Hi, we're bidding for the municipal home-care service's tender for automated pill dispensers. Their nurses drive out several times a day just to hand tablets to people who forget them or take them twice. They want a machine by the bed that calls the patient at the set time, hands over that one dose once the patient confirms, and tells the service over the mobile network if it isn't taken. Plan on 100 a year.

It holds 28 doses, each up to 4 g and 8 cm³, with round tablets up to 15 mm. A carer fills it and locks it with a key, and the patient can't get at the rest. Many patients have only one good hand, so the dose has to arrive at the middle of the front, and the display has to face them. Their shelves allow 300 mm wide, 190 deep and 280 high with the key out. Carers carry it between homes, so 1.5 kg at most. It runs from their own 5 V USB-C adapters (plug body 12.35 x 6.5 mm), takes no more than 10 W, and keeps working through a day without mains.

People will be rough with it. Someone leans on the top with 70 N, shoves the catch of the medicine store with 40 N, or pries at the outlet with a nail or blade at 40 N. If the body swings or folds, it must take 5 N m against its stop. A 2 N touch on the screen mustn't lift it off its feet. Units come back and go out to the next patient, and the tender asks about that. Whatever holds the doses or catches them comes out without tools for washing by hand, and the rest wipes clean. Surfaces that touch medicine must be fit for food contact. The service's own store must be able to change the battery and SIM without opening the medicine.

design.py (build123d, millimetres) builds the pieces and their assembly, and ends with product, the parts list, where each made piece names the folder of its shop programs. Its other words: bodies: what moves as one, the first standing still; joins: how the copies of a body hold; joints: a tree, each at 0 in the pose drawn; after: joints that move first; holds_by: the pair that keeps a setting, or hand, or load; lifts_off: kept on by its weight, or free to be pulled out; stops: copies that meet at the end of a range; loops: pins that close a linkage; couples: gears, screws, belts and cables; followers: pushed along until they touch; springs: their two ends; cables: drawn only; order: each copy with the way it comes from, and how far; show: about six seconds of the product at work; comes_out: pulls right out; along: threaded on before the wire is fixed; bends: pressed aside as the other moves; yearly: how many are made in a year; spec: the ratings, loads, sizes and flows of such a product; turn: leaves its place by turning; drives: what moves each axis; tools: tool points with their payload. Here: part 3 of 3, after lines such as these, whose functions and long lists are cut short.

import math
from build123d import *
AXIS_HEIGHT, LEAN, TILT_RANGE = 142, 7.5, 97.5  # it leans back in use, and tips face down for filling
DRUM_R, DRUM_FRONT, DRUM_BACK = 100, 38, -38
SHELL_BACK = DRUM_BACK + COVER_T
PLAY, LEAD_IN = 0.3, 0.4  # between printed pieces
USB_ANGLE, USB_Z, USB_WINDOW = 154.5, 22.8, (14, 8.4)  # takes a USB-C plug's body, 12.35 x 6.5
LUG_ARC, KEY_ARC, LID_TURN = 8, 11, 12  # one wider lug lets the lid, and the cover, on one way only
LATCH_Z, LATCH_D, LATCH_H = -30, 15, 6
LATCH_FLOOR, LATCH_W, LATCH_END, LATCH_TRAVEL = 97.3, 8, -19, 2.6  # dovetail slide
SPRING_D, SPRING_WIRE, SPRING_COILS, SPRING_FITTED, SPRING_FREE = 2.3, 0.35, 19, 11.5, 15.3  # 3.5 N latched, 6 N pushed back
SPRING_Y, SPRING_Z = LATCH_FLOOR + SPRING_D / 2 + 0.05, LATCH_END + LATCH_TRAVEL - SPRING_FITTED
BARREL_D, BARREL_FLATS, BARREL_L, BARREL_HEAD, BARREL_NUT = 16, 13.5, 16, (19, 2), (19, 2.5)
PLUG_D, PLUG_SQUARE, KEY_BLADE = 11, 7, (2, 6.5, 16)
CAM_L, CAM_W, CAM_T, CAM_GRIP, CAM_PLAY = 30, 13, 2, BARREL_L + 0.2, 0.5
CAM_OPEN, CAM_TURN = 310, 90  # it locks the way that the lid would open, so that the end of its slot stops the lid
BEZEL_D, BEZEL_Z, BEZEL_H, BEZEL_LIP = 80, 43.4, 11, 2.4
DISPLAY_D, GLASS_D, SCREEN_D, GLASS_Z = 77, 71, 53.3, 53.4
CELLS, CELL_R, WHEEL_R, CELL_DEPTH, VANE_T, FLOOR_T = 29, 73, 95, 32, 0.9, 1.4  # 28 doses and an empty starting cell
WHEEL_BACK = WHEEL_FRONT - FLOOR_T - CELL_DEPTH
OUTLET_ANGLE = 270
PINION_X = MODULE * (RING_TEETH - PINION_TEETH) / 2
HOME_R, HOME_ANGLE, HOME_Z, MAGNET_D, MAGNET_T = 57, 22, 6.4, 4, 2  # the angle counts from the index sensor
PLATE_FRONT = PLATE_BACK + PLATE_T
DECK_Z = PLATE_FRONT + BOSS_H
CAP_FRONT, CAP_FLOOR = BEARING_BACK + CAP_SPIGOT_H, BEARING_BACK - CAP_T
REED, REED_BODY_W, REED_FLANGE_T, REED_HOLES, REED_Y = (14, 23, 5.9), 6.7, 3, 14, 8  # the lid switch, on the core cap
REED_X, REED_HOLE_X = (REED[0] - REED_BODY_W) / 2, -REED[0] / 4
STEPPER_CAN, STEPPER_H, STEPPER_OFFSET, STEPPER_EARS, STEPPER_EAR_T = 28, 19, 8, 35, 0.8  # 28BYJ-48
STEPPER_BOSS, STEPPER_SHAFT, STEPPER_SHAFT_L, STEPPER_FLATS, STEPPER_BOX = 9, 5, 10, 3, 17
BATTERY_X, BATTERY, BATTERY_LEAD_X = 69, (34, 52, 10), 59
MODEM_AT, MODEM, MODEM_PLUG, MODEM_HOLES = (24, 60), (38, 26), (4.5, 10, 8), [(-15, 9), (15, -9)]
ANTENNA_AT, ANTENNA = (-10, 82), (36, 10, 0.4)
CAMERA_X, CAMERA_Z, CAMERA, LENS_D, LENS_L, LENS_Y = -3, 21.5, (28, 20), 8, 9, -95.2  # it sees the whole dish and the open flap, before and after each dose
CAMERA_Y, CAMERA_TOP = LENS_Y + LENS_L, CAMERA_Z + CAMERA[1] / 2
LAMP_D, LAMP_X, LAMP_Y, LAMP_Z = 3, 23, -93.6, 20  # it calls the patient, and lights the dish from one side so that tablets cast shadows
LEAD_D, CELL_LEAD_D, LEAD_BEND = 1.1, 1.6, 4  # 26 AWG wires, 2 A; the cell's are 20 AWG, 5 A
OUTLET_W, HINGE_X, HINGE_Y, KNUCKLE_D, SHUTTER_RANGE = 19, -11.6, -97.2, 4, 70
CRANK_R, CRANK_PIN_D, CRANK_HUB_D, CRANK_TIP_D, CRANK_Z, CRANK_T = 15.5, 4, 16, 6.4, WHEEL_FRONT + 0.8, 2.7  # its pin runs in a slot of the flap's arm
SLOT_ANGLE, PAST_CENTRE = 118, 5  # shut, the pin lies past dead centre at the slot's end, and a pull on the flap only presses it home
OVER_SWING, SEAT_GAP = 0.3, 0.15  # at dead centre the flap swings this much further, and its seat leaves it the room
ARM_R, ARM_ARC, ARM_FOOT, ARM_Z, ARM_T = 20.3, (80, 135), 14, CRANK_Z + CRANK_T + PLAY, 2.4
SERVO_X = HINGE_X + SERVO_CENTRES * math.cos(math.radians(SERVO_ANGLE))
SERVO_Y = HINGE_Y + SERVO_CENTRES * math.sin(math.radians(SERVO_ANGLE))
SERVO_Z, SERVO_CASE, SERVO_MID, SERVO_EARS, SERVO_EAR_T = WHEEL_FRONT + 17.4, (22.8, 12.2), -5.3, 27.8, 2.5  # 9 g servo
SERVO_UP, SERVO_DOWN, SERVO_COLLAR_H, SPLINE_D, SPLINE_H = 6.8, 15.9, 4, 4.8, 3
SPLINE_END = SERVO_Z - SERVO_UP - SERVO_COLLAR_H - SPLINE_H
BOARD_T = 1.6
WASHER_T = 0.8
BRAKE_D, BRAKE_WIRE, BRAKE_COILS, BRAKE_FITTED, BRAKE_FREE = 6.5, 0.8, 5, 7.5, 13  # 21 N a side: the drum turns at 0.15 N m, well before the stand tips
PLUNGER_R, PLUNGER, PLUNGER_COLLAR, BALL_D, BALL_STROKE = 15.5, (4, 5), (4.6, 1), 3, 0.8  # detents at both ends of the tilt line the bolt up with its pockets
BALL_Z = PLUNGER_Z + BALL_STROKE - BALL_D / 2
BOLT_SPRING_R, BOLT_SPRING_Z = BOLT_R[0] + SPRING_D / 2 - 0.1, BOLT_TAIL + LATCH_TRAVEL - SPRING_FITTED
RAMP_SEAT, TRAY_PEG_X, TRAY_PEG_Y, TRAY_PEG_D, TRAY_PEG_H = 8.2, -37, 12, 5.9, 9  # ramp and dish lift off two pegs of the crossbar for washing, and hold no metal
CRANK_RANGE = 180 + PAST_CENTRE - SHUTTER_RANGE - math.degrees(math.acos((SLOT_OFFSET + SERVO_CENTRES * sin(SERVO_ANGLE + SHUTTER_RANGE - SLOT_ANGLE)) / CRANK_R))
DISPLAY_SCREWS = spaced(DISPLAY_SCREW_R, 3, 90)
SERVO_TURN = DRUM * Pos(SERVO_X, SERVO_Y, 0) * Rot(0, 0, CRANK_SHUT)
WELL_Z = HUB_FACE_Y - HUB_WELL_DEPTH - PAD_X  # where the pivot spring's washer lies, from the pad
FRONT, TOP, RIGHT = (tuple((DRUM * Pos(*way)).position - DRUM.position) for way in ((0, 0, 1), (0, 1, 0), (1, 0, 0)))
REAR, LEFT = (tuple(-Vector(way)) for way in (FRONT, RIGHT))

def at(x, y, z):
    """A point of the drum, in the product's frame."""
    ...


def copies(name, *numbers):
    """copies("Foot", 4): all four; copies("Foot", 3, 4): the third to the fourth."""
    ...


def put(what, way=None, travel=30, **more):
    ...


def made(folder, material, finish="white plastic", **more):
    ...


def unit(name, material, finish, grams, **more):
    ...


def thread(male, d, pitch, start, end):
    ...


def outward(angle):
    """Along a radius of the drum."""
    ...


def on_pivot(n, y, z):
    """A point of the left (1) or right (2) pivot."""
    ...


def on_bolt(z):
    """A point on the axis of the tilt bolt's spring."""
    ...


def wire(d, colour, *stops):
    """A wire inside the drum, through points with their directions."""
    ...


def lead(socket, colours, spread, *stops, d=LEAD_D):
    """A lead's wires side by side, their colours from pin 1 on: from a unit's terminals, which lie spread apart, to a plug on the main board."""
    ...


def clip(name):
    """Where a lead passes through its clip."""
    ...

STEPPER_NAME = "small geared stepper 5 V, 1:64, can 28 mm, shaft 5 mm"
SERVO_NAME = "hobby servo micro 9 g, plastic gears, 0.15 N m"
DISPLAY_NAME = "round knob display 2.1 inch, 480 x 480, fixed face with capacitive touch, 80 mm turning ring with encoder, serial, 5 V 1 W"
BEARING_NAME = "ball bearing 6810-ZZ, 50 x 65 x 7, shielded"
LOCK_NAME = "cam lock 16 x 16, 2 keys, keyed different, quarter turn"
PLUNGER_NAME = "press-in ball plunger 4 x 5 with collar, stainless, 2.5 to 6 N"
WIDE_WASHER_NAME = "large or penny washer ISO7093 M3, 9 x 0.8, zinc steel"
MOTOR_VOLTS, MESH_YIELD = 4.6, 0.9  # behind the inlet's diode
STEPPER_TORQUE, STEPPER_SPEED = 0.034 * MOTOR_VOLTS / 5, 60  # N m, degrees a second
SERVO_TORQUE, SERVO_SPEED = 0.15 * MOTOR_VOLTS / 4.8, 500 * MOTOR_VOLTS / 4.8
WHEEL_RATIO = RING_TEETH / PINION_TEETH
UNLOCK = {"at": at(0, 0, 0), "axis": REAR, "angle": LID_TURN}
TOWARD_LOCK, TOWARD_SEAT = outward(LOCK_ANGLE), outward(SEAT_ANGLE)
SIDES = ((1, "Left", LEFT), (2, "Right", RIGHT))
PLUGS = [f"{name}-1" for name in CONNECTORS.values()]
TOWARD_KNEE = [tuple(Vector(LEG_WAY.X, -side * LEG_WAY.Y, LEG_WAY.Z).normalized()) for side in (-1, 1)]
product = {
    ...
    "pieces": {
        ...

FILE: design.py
        "Hub cap": made("hub_cap", "PA12"),
        "Ramp": made("ramp", "PETG"),
        "Dish": made("dish", "PETG"),
        "Shell": made("shell", "PETG"),
        "Trunnion": made("trunnion", "PA12"),
        "Friction washer": made("friction_washer", "acetal (POM)"),
        "Pivot spring": made("pivot_spring", "stainless steel 304", "stainless steel"),
        "Front cover": made("front_cover", "PETG"),
        "Collar": made("collar", "PETG"),
        "Bulkhead": made("bulkhead", "PA12"),
        "Pinion": made("pinion", "PA12"),
        "Servo crank": made("servo_crank", "PA12"),
        "Shutter": made("shutter", "PA12"),
        "Hinge pin": made("hinge_pin", "stainless steel 304", "stainless steel"),
        "Detent leaf": made("detent_leaf", "stainless spring steel 301", "stainless steel", flexible=True),
        "Main board": made("main_board", "FR4", "green plastic"),
        "Battery strap": made("battery_strap", "PET", "clear"),
        "Core cap": made("core_cap", "PA12"),
        "Carousel": made("carousel", "PETG"),
        "Ring gear": made("ring_gear", "PA12", "black plastic"),
        "Latch": made("latch", "PA12"),
        "Latch spring": made("latch_spring", "stainless steel 304", "stainless steel"),
        "Lid": made("lid", "PETG"),
        "Display": unit(DISPLAY_NAME, "glass and plastic", "black plastic", 52, threads=[thread(False, 3, 0.5, (x, y, DRUM_FRONT + 0.1), (x, y, DRUM_FRONT + 6)) for x, y in DISPLAY_SCREWS]),
        "Screen": unit(DISPLAY_NAME, "glass", "#1c2a48 plastic", 8),
        "Bezel": unit(DISPLAY_NAME, "aluminium", "aluminium", 15),
        "Stepper": unit(STEPPER_NAME, "zinc steel", "zinc steel", 38),
        "Stepper cover": unit(STEPPER_NAME, "abs", "blue plastic", 1),
        "Stepper shaft": unit(STEPPER_NAME, "steel", "steel", 2),
        "Servo": unit(SERVO_NAME, "pa6, glass-filled", "blue plastic", 8.3),
        "Servo output": unit(SERVO_NAME, "brass", "brass", 0.7, threads=[thread(False, 2, 0.4, (0, 0, SERVO_Z - SPLINE_END), (0, 0, SERVO_Z - SPLINE_END - SPLINE_H - 1))]),
        "Servo horn": unit("horn of the micro servo, 21 teeth, two arms, cropped to 12", "PA6", "white plastic", 0.2),
        "Bearing inner ring": unit(BEARING_NAME, "bearing steel", "ground steel", 21),
        "Bearing outer ring": unit(BEARING_NAME, "bearing steel", "ground steel", 31),
        "Lock barrel": unit(LOCK_NAME, "zinc die-cast", "chrome", 11.6, threads=[thread(True, BARREL_D, 1, (0, 0, 0), (0, 0, -BARREL_L))]),
        "Lock plug": unit(LOCK_NAME, "zinc die-cast", "chrome", 9, threads=[thread(False, 4, 0.7, (0, 0, PLAY - CAM_GRIP - CAM_T), (0, 0, CAM_T - CAM_GRIP))]),
        "Key": unit(LOCK_NAME, "brass, nickel-plated", "nickel", 7),
        "Lock nut": unit("nut of the cam lock, M16 x 1", "zinc steel", "zinc steel", 2.2, threads=[thread(False, BARREL_D, 1, (0, 0, 0), (0, 0, -BARREL_NUT[1]))]),
        "Lock cam": unit("cam of the cam lock, straight, 30 x 13 x 2", "zinc steel", "zinc steel", 6),
        "Cam screw": unit("cam screw of the cam lock, M4, truss head", "zinc steel", "zinc steel", 1.5, threads=[thread(True, 4, 0.7, (0, 0, 0), (0, 0, -3.5))]),
        "Plunger": unit(PLUNGER_NAME, "stainless steel", "stainless steel", 0.25),
        "Plunger ball": unit(PLUNGER_NAME, "hardened stainless steel", "stainless steel", 0.1),
        "Lid switch": unit("reed switch in a flanged case 23 x 14 x 5.9, normally open, 0.5 A", "PA6-GF30", "black plastic", 2.5),
        "Foam pad": unit("self-adhesive foam pad 9 x 30 x 4", "foam", "black rubber", 0.1),
        "Battery": unit("lithium pouch cell 103450, 3.7 V, 2 Ah, 4 A, 10 x 34 x 52, with protection board and thermistor", "cell in aluminium foil", "aluminium", 35),
        "Modem": unit("LTE-M modem module with SIM holder, serial, 3.3 to 4.2 V", "FR4", "blue plastic", 8),
        "Antenna": unit("self-adhesive flexible LTE antenna 36 x 10, U.FL lead", "polyimide", "black plastic", 1),
        "Dish camera": unit("serial JPEG camera module 28 x 20, 640 x 480, lens 120 degrees focused at 50 mm, 5 V 0.1 A", "FR4", "black plastic", 4),
        "Index sensor": unit("slotted optical switch ITR9608, 5 mm gap, on a spacer", "PC", "black plastic", 0.6),
        "Home sensor": unit("Hall sensor DRV5033, TO-92, on a spacer", "epoxy", "black plastic", 0.2),
        "Two-way connector": unit("JST PH connector, 2 ways, 2 A, socket and plug", "PA6", "white plastic", 0.3),
        "Three-way connector": unit("JST PH connector, 3 ways, 2 A, socket and plug", "PA6", "white plastic", 0.4),
        "Four-way connector": unit("JST PH connector, 4 ways, 2 A, socket and plug", "PA6", "white plastic", 0.5),
        "Five-way connector": unit("JST PH connector, 5 ways, 2 A, socket and plug", "PA6", "white plastic", 0.6),
        "Lamp connector": unit("JST XH connector, 2 ways, 3 A, socket and plug", "PA6", "white plastic", 0.4),
        "Camera connector": unit("JST XH connector, 4 ways, 3 A, socket and plug", "PA6", "white plastic", 0.7),
        "Battery connector": unit("Micro-Fit 3.0 connector, 3 ways, 5 A, right-angle socket and plug", "PA6", "black plastic", 1.5),
        "Stepper connector": unit("JST XH connector, 5 ways, 3 A, socket and plug", "PA6", "white plastic", 0.8),
        "Power inlet": unit("USB-C receptacle, 16 pins, 3 A, for the board's edge", "stainless steel", "stainless steel", 1),
        "Signal lamp": {"bought": "LED 3", "finish": "clear"},
        "Home magnet": {"bought": "MAGNET 4x2"},

        "Lid magnet": {"bought": "MAGNET 6x3"},
        "Seat magnet": {"bought": "MAGNET 4x1"},
        "Foot": {"bought": "FOOT 8x2.2"},
        "Servo screw": unit("thread-forming screw for plastics 2 x 7, pan head, cross recess", "steel", "zinc steel", 0.2, threads=[thread(True, 2, -0.8, (0, 0, 0), (0, 0, -7))]),
        "Spline screw": {"bought": "ISO7045 M2x4"},
        "Cover screw": {"bought": "ISO10642 M3x8"},
        "Pivot screw": {"bought": "ISO7380 M4x20"},
        "Pivot nut": {"bought": "ISO10511 M4"},
        "Pivot washer": {"bought": "ISO7089 M4"},
        "Core screw": {"bought": "ISO7380 M3x10"},
        "Latch pin": {"bought": "ISO2338 2x8"},
        **{f"{name} screw": {"bought": "ISO7380 M3x6"} for name in ("Trunnion", "Display", "Stepper", "Leaf", "Board", "Strap", "Ring", "Camera")},
        **{f"{name} screw": {"bought": "ISO7380 M3x8"} for name in ("Column", "Switch")},
        **{f"{name} washer": {"bought": "ISO7089 M3"} for name in ("Stepper", "Leaf")},
        **{f"{name} washer": unit(WIDE_WASHER_NAME, "zinc steel", "zinc steel", 0.35) for name in ("Ring", "Camera")},
        **{f"{name} insert": {"bought": "INSERT M3x4"} for name in ("Shell", "Column", "Cover", "Bulkhead", "Core", "Ring", "Cap")},
    },
    "bodies": {
        "stand": ["Crossbar-1"],
        "tray": ["Ramp-1", "Dish-1"],
        "bolt": ["Tilt bolt-1"],
        "drum": [  # its friction washers lie loose in their seats and may turn
            "Shell-1", *copies("Shell insert", 4), *copies("Trunnion", 2), *copies("Trunnion screw", 4), *copies("Pivot nut", 2), *copies("Plunger", 2),
            *copies("Friction washer", 2), *copies("Pivot spring", 2), *copies("Pivot screw", 2), "Front cover-1", "Cover insert-1", "Cover screw-1", "Collar-1",
            "Display-1", "Screen-1", *copies("Display screw", 3), "Signal lamp-1", "Bulkhead-1", *copies("Column insert", 4), *copies("Column screw", 4),
            *copies("Bulkhead insert", 12), *copies("Core insert", 3), "Stepper-1", "Stepper cover-1", *copies("Stepper washer", 2), *copies("Stepper screw", 2), "Servo-1",
            *copies("Servo screw", 2), "Hinge pin-1", "Seat magnet-2", "Detent leaf-1", "Leaf washer-1", "Leaf screw-1", "Main board-1", "Index sensor-1", "Home sensor-1", "Power inlet-1", *PLUGS,
            "Modem-1", "Antenna-1", "Dish camera-1", "Camera washer-1", "Camera screw-1", *copies("Board screw", 6), "Battery-1", "Foam pad-1", "Battery strap-1", *copies("Strap screw", 2),
            "Bearing inner ring-1", "Core cap-1", *copies("Core screw", 3), *copies("Cap insert", 2), "Lid switch-1", *copies("Switch screw", 2), "Latch spring-1",
        ],
        "carousel": ["Carousel-1", "Ring gear-1", "Bearing outer ring-1", *copies("Ring insert", 3), *copies("Ring washer", 3), *copies("Ring screw", 3), "Home magnet-1"],
        "pinion": ["Stepper shaft-1", "Pinion-1"],
        "shutter": ["Shutter-1", "Seat magnet-1"],
        "crank": ["Servo output-1", "Servo horn-1", "Servo crank-1", "Spline screw-1"],
        "knob": ["Bezel-1"],
        "latch": ["Latch-1", "Latch pin-1"],
        "lid": ["Lid-1", "Lid magnet-1", "Lock barrel-1", "Lock nut-1"],
        "lock": ["Lock plug-1", "Lock cam-1", "Cam screw-1"],
        "key": ["Key-1"],
        **{f"{side} ball": [f"Plunger ball-{n}"] for n, side, _ in SIDES},
    },
    "joins": [
        *[[f"{side} leg-1", socket, "glue"] for side in ("Left", "Right") for socket in (f"{side} hub-1", "Crossbar-1")],
        ["Hub cap-1", "Left hub-1", "snap"], ["Hub cap-2", "Right hub-1", "snap"], ["Carousel-1", "Ring gear-1", "snap"],
        *[[foot, "Crossbar-1", "glue"] for foot in copies("Foot", 4)],
        *[[copy, host, "press"] for name, count, host in (  # the inserts are melted in, and the plastic flows round their knurl
            ("Shell", 4, "Shell-1"), ("Column", 4, "Shell-1"), ("Cover", 1, "Front cover-1"), ("Bulkhead", 12, "Bulkhead-1"),
            ("Core", 3, "Bulkhead-1"), ("Ring", 3, "Ring gear-1"), ("Cap", 2, "Core cap-1")) for copy in copies(f"{name} insert", count)],
        ["Signal lamp-1", "Shell-1", "glue"], ["Hinge pin-1", "Shell-1", "glue"], ["Latch pin-1", "Latch-1", "glue"], ["Antenna-1", "Bulkhead-1", "glue"],
        ["Lid magnet-1", "Lid-1", "glue"], ["Home magnet-1", "Ring gear-1", "glue"], ["Seat magnet-1", "Shutter-1", "glue"], ["Seat magnet-2", "Shell-1", "glue"],
        ["Foam pad-1", "Battery strap-1", "glue"], ["Dish-1", "Ramp-1", "glue"], ["Servo crank-1", "Servo horn-1", "glue"],
        ["Pinion-1", "Stepper shaft-1", "press"], *[[f"Plunger-{n}", f"Trunnion-{n}", "press"] for n in (1, 2)],
        *[[copy, "Main board-1", "solder"] for copy in ("Index sensor-1", "Home sensor-1", "Power inlet-1", *PLUGS)],
    ],
    "joints": [
        {"name": "tilt", "type": "hinge", "on": "stand", "moves": "drum", "at": at(0, 0, 0), "axis": RIGHT, "range": [0, TILT_RANGE],
         "after": {"bolt": LATCH_TRAVEL}, "holds_by": ["Tilt bolt-1", "Trunnion-2"]},  # between its ends the friction washers hold it; both pivots have the stops
        {"name": "bolt", "type": "slide", "on": "stand", "moves": "bolt", "at": on_bolt(0), "axis": RIGHT, "range": [0, LATCH_TRAVEL]},
        {"name": "tray", "type": "slide", "on": "stand", "moves": "tray", "at": (TRAY_PEG_X, 0, RAMP_SEAT), "axis": (0, 0, 1), "range": [0, TRAY_PEG_H + 1], "lifts_off": True, "comes_out": True},
        *[{"name": f"{side} ball", "type": "slide", "on": "drum", "moves": f"{side} ball", "at": on_pivot(n, -PLUNGER_R, BALL_Z), "axis": tuple(-Vector(out)), "range": [0, BALL_STROKE]}
          for n, side, out in SIDES],
        {"name": "carousel", "type": "hinge", "on": "drum", "moves": "carousel", "at": at(0, 0, 0), "axis": FRONT},
        {"name": "pinion", "type": "hinge", "on": "drum", "moves": "pinion", "at": at(PINION_X, 0, PLATE_FRONT), "axis": FRONT},
        {"name": "crank", "type": "hinge", "on": "drum", "moves": "crank", "at": at(SERVO_X, SERVO_Y, SPLINE_END), "axis": FRONT, "range": [0, CRANK_RANGE]},
        {"name": "shutter", "type": "hinge", "on": "drum", "moves": "shutter", "at": at(HINGE_X, HINGE_Y, 0), "axis": REAR, "range": [-OVER_SWING, SHUTTER_RANGE]},
        {"name": "knob", "type": "hinge", "on": "drum", "moves": "knob", "at": at(0, 0, BEZEL_Z), "axis": REAR},
        {"name": "latch", "type": "slide", "on": "drum", "moves": "latch", "at": at(0, SPRING_Y, LATCH_Z), "axis": FRONT, "range": [0, LATCH_TRAVEL]},
        {"name": "lid", "type": "turn-slide", "on": "drum", "moves": "lid", "at": at(0, 0, SHELL_BACK), "axis": REAR, "range": {"turn": [0, LID_TURN], "slide": [0, 60]},
         "after": {"latch": LATCH_TRAVEL, "lid.turn": LID_TURN}, "comes_out": True,
         "holds_by": ["Latch-1", "Lid-1"]},  # the latch holds the turn, and the lugs in the shell's grooves hold the slide
        {"name": "lock", "type": "hinge", "on": "lid", "moves": "lock", "at": at(0, 0, DRUM_BACK), "axis": REAR, "range": [0, CAM_TURN],
         "holds_by": ["Lock plug-1", "Lock barrel-1"]},  # turned home, its cam keeps the lid from turning and from lifting
        {"name": "key", "type": "slide", "on": "lock", "moves": "key", "at": at(0, 0, DRUM_BACK), "axis": REAR, "range": [0, KEY_BLADE[2] + 4],
         "after": {"lock": CAM_TURN}, "comes_out": True, "holds_by": ["Key-1", "Lock plug-1"]},  # the key comes out only when it is locked
    ],
    "stops": [
        {"joint": "tilt", "at": 0, "between": ["Trunnion-1", "Left hub-1"]}, {"joint": "tilt", "at": TILT_RANGE, "between": ["Trunnion-1", "Left hub-1"]},
        {"joint": "latch", "at": 0, "between": ["Latch pin-1", "Shell-1"]}, {"joint": "latch", "at": LATCH_TRAVEL, "between": ["Latch-1", "Shell-1"]},
        {"joint": "bolt", "at": 0, "between": ["Tilt bolt-1", "Trunnion-2"]}, {"joint": "bolt", "at": LATCH_TRAVEL, "between": ["Tilt bolt-1", "Right hub-1"]},
        {"joint": "shutter", "at": -OVER_SWING, "between": ["Shutter-1", "Shell-1"]}, {"joint": "crank", "at": 0, "between": ["Servo crank-1", "Shutter-1"]},
    ],
    "loops": [{"between": ["shutter", "crank"], "type": "slot", "at": tuple((SERVO_TURN * Pos(CRANK_R, 0, ARM_Z + ARM_T / 2)).position), "axis": FRONT, "along": outward(SLOT_ANGLE)}],
    "couples": [{"follows": "pinion", "drive": "carousel", "ratio": WHEEL_RATIO, "between": ["Pinion-1", "Ring gear-1"]}],
    "followers": [{"joint": f"{side} ball", "between": [f"Plunger ball-{n}", f"{side} hub-1"], "toward": -1} for n, side, _ in SIDES],
    "bends": [["Detent leaf-1", "Ring gear-1"]],
    "springs": [
        {"copy": "Latch spring-1", "from": ["latch", at(0, SPRING_Y, SPRING_Z)], "to": ["drum", at(0, SPRING_Y, SPRING_Z + SPRING_FITTED)]},
        {"copy": "Latch spring-2", "from": ["bolt", on_bolt(BOLT_SPRING_Z)], "to": ["stand", on_bolt(BOLT_SPRING_Z + SPRING_FITTED)]},
        *[{"copy": f"Pivot spring-{n}", "from": ["stand", on_pivot(n, 0, WELL_Z + WASHER_T)], "to": ["drum", on_pivot(n, 0, WELL_Z + WASHER_T + BRAKE_FITTED)]} for n in (1, 2)],
    ],
    "drives": [  # without current, the stepper's gears and the detent hold the wheel, and the crank, past centre, locks the flap that shuts it in
        {"joint": "carousel", "by": ["Stepper-1", "Stepper shaft-1"], "rated": round(STEPPER_TORQUE * WHEEL_RATIO * MESH_YIELD, 2),
         "peak": round(STEPPER_TORQUE * WHEEL_RATIO * MESH_YIELD, 2), "speed": round(STEPPER_SPEED / WHEEL_RATIO, 1)},
        {"joint": "crank", "by": ["Servo-1", "Servo output-1"], "rated": round(SERVO_TORQUE / 3, 3), "peak": round(SERVO_TORQUE, 2), "speed": round(SERVO_SPEED)},
    ],
    "tools": [{"on": "Carousel-1", "at": at((CELL_R + WHEEL_R) / 2, 0, WHEEL_BACK + CELL_DEPTH / 2), "payload_kg": 0.11}],
    # Rails. Inlet, 5 V, 3 A: a USB-C adapter through a 3 A fuse; the controller senses it.
    #   Cell, 3.7 V, 4 A: through a 5 A plug, a 4 A fuse and a 4 milliohm MOSFET, charged at 0.25 A. All loads at once take 3.1 A at 3.4 V: boost 2.1, logic 0.5, modem 0.5.
    #     The MOSFET is the power switch: the adapter turns it on, and the controller turns it off, on command or at 3.3 V. A coin cell keeps the clock.
    #   5 V, 1.25 A: the inlet through a diode (4.6 V under load), or without it the cell through a boost converter that the controller runs only for doses and alarms.
    #     It feeds display, camera, sounder, wheel sensors and motors; with it off, 5 mA are left, and the cell bridges two days or more.
    #   3.3 V, 0.5 A: a low-dropout regulator on the inlet or else on the cell.
    #   Motor 5 V, 0.9 A: the 5 V rail through a MOSFET that the lid switch holds on, so that lifting the lid off stops both drives.
    # Stepper (0.2 A): four low-side MOSFETs, five-way lead. Servo (0.7 A stalled): a pulse output, three-way lead. Lid switch: two-way lead through the core.
    # Display with its knob (0.2 A) and camera (0.1 A): a serial port each, four-way leads. Modem, on the cell: a serial port and its power key, five-way lead.
    # Lamp (8 mA): an output, two-way lead. Index sensor, home sensor, tilt sensor and sounder are soldered to the main board.
    "cables": [  # the units' leads are cut to length and crimped into these plugs; each lead's wires run side by side
        *lead("stepper", "blue pink yellow orange red", (0, 1.3, 0), ((PINION_X - STEPPER_OFFSET - STEPPER_BOX, 0, PLATE_FRONT + 15), (-1, 0, 0)), ((4, 8, 29), (-1, 1, 0.1))),
        *lead("servo", "orange red brown", (0, 1.2, 0), ((SERVO_X + SERVO_MID + SERVO_CASE[0] / 2, SERVO_Y, SERVO_Z + 12), (1, 0, 0)), ((15, -68, 32), (0.1, 1, 0)),
              ((4, -55, 27), (-1, 0.8, -0.4)), clip("servo"), ((-45, -38, 27), (-1, 0.15, 0.2)), ((-66, -27, 32), (-0.5, 1, 0.1))),
        *lead("display", "white green black red", (2, 0, 0), ((0, 0, DRUM_FRONT + 1.5), (0, 0, -1)), ((-1, 0, 12), (-0.1, 0, -1)), ((-7, 0, 4), (-1, 0, 0)),  # a loop in the core lets the cover lift 50
              ((-13, 1, 12), (-0.2, 0.05, 1)), ((-17, 2.5, 27), (-0.4, 0.15, 1))),
        *lead("lid switch", "black black", (2, 0, 0), ((REED_X, REED_Y - REED[1] / 2, CAP_FRONT + REED[2] / 2), (0, -1, 0)), ((2, -11, 5), (-0.1, -0.1, 1)), ((-6, -13, 17), (-0.5, 0.1, 1)),
              ((-18, -10.5, 29), (-1, 0.4, 0.6))),
        *lead("modem", "red black white green blue", (0, 1.8, 0), ((MODEM_AT[0] - 15, MODEM_AT[1] - 6, DECK_Z + BOARD_T + MODEM_PLUG[2]), (0, 0, 1)), ((3, 51, 32), (-1, -0.8, 0.1)),
              ((-3, 38, 33), (-0.7, -0.7, 0))),
        *lead("battery", "red black yellow", (3, 0, 0), ((BATTERY_LEAD_X, BATTERY[1] / 2, PLATE_FRONT + 5), (0, 1, 0)), ((49, 38, 20), (-1, 0.2, 0.1)), clip("battery"),
              ((-0.5, 54, 22), (0, 1, 0)), ((2, 67, 23), (0, 1, 0)), ((-6, 73.5, 23.4), (-1, -0.1, 0)), d=CELL_LEAD_D),
        *lead("lamp", "black green", (2.5, 0, 0), ((LAMP_X, LAMP_Y + 5, LAMP_Z), (0, 1, 0)), ((25, -60, 21), (0, 1, 0)), ((14, -33, 21), (-1, 0.2, 0.1)), clip("lamp"),
              ((-35, -32, 28), (-1, 0, 0.25)), ((-51, -27, 33), (-1, 0.8, 0.1))),
        *lead("camera", "white green black red", (0, 0, 1.25), ((CAMERA_X - CAMERA[0] / 2, CAMERA_Y - 1.5, CAMERA_Z + 5.5), (-1, 0, 0)), ((-33, -80, 24), (-1, 0.7, -0.2)), clip("camera"),
              ((-69, -43, 29), (-0.6, 1, 0.2)), ((-77, -21, 33), (-0.2, 1, 0.1))),
        wire(LEAD_D, "black", ((MODEM_AT[0] - 8, MODEM_AT[1] + 13, DECK_Z + BOARD_T + 1), (0, 1, 0)), ((9, 81, 18.5), (-1, 0.2, -0.3)), ((0, ANTENNA_AT[1], PLATE_FRONT + 1), (-1, 0, 0))),  # coaxial
    ],
    "order": [
        {"group": "main board", "steps": [put("Main board-1"), put(["Index sensor-1", "Home sensor-1"], REAR), put(["Power inlet-1", *PLUGS], FRONT)]},
        {"group": "strap", "steps": [put("Battery strap-1"), put("Foam pad-1", REAR)]},
        {"group": "stepper", "steps": [put(["Stepper-1", "Stepper cover-1", "Stepper shaft-1"]), put("Pinion-1", REAR)]},
        {"group": "chassis", "steps": [
            put("Bulkhead-1"), put(copies("Bulkhead insert", 12), FRONT), put(copies("Core insert", 3), REAR),
            put("@stepper", FRONT), put(copies("Stepper washer", 2), FRONT), put(copies("Stepper screw", 2), FRONT),
            put(["Servo-1", "Servo output-1"], FRONT), put(copies("Servo screw", 2), FRONT), put("Detent leaf-1", FRONT), put("Leaf washer-1", FRONT), put("Leaf screw-1", FRONT),
            put("@main board", FRONT), put(["Modem-1", "Dish camera-1", "Antenna-1", "Battery-1"], FRONT), put(copies("Board screw", 6), FRONT),
            put("Camera washer-1", FRONT), put("Camera screw-1", FRONT), put("@strap", FRONT), put(copies("Strap screw", 2), FRONT),
        ]},
        {"group": "display", "steps": [put(["Display-1", "Screen-1", "Bezel-1"]), put("Collar-1", REAR)]},
        {"group": "front", "steps": [put("Front cover-1"), put("Cover insert-1", TOWARD_LOCK), put("@display", FRONT), put(copies("Display screw", 3), REAR)]},
        {"group": "shutter", "steps": [put("Shutter-1"), put("Seat magnet-1", tuple(-Vector(TOWARD_SEAT)), 10)]},
        {"group": "crank", "steps": [put("Servo crank-1"), put("Servo horn-1", FRONT)]},
        {"group": "ring", "steps": [
            put("Ring gear-1"), put(copies("Ring insert", 3), REAR), put("Home magnet-1", path=[tuple(Vector(outward(USB_ANGLE + HOME_ANGLE)) * 4), tuple(Vector(FRONT) * 20)]),
            put(["Bearing outer ring-1", "Bearing inner ring-1"], REAR), put(copies("Ring washer", 3), REAR), put(copies("Ring screw", 3), REAR),
        ]},
        {"group": "cap", "steps": [put("Core cap-1"), put(copies("Cap insert", 2), FRONT), put("Lid switch-1", FRONT), put(copies("Switch screw", 2), FRONT)]},
        {"group": "lid", "steps": [
            put("Lid-1"), put("Lid magnet-1", FRONT), put(["Lock barrel-1", "Lock plug-1", "Key-1"], REAR), put("Lock nut-1", FRONT), put("Lock cam-1", FRONT), put("Cam screw-1", FRONT),
        ]},
        {"group": "catch", "steps": [put("Latch-1"), put("Latch spring-1", FRONT, 15)]},
        *[{"group": f"trunnion {n}", "steps": [put(f"Trunnion-{n}"), put(f"Pivot nut-{n}", tuple(-Vector(out))), put([f"Plunger-{n}", f"Plunger ball-{n}"], out)]} for n, _, out in SIDES],
        {"group": "bolt", "steps": [put("Tilt bolt-1"), put("Latch spring-2", RIGHT, 15)]},
        {"group": "right hub", "steps": [put("Right hub-1"), put("@bolt", LEFT)]},
        {"group": "tray", "steps": [put("Dish-1"), put("Ramp-1", (0, 0, 1))]},
        {"group": "crossbar", "steps": [put("Crossbar-1"), put(copies("Foot", 4), (0, 0, -1))]},
        put("Shell-1"), put(copies("Shell insert", 2), LEFT), put(copies("Shell insert", 3, 4), RIGHT), put(copies("Column insert", 4), REAR, 60),
        put("Signal lamp-1", TOP), put("Seat magnet-2", TOWARD_SEAT), put("@chassis", REAR, 90), put(copies("Column screw", 4), REAR, 60),
        put("@shutter", tuple(-Vector(TOP)), 40, turn={"at": at(HINGE_X, HINGE_Y, 0), "axis": REAR, "angle": SHUTTER_RANGE}), put("Hinge pin-1", REAR, 60),
        put("@crank", REAR, 60), put("Spline screw-1", REAR, 60),  # with the flap on its seat and the pin at the slot's end
        put("@ring", REAR, 60), put("@cap", REAR, 50), put(copies("Core screw", 3), REAR, 40), put("Carousel-1", REAR, 60),
        put("@lid", REAR, turn=UNLOCK), put("@catch", REAR), put("Latch pin-1", TOP),
        put("@front", FRONT, turn=UNLOCK), put("Cover screw-1", TOWARD_LOCK),  # this one screw opens the way to cell, SIM, boards and plugs
        *[step for n, _, out in SIDES for step in (put(f"@trunnion {n}", out), put(copies("Trunnion screw", 2 * n - 1, 2 * n), out), put(f"Friction washer-{n}", out))],
        put("Left hub-1", LEFT), put("@right hub", RIGHT),
        *[step for n, side, out in SIDES for step in (
            put(f"Pivot washer-{n}", out), put(f"Pivot spring-{n}", out), put(f"Pivot screw-{n}", out), put(f"Hub cap-{n}", out),
            put(f"{side} leg-1", TOWARD_KNEE[n - 1]))],
        put("@crossbar", (-1, 0, 0), 130), put("@tray", path=[(0, 0, TRAY_PEG_H + 1), (0, -60, 0), (160, 0, 0)]),
    ],
    "show": [  # unbolted, tipped and opened for filling; closed, locked and set upright; then one dose is brought round, confirmed by a turn of the ring and let out
        {"move": {"bolt": LATCH_TRAVEL}, "seconds": 0.1}, {"move": {"tilt": TILT_RANGE}, "seconds": 0.7}, {"move": {"bolt": 0}, "seconds": 0.1},
        {"move": {"latch": LATCH_TRAVEL}, "seconds": 0.2}, {"move": {"lid.turn": LID_TURN}, "seconds": 0.2}, {"move": {"lid.slide": 60}, "seconds": 0.5},
        {"move": {"lid.slide": 0}, "seconds": 0.4}, {"move": {"lid.turn": 0}, "seconds": 0.2}, {"move": {"latch": 0}, "seconds": 0.2}, {"move": {"lock": CAM_TURN}, "seconds": 0.3},
        {"move": {"bolt": LATCH_TRAVEL}, "seconds": 0.1}, {"move": {"tilt": 0}, "seconds": 0.7}, {"move": {"bolt": 0}, "seconds": 0.1},
        {"move": {"carousel": 360 / CELLS}, "seconds": 1.4},
        {"light": True, "seconds": 0.2}, {"move": {"knob": 60}, "seconds": 0.3}, {"move": {"crank": CRANK_RANGE}, "seconds": 0.5}, {"move": {"crank": 0}, "seconds": 0.5},
    ],
    "spec": {
        "grams": 1300, "volts": 5, "watts": 10,
        "loads": [  # a hand that leans on the drum (the legs give 2 mm, and spring back), forces it against its stop, or shoves the latch
            {"on": "Shell-1", "newtons": 70, "way": (0, 0, -1), "at": at(0, DRUM_R, 0)}, {"joint": "tilt", "newton_metres": 5}, {"joint": "latch", "newtons": 40},
            {"on": "Shutter-1", "newtons": 40, "way": outward(OUTLET_ANGLE), "at": at(OUTLET_W / 2 - 1, 2 - DRUM_R, WHEEL_BACK + CELL_DEPTH / 2)},  # a nail or blade pries at the flap's edge
            {"on": "Screen-1", "newtons": 2, "way": REAR, "at": at(0, 0, GLASS_Z)},  # a finger touches the screen
        ],
    },
}
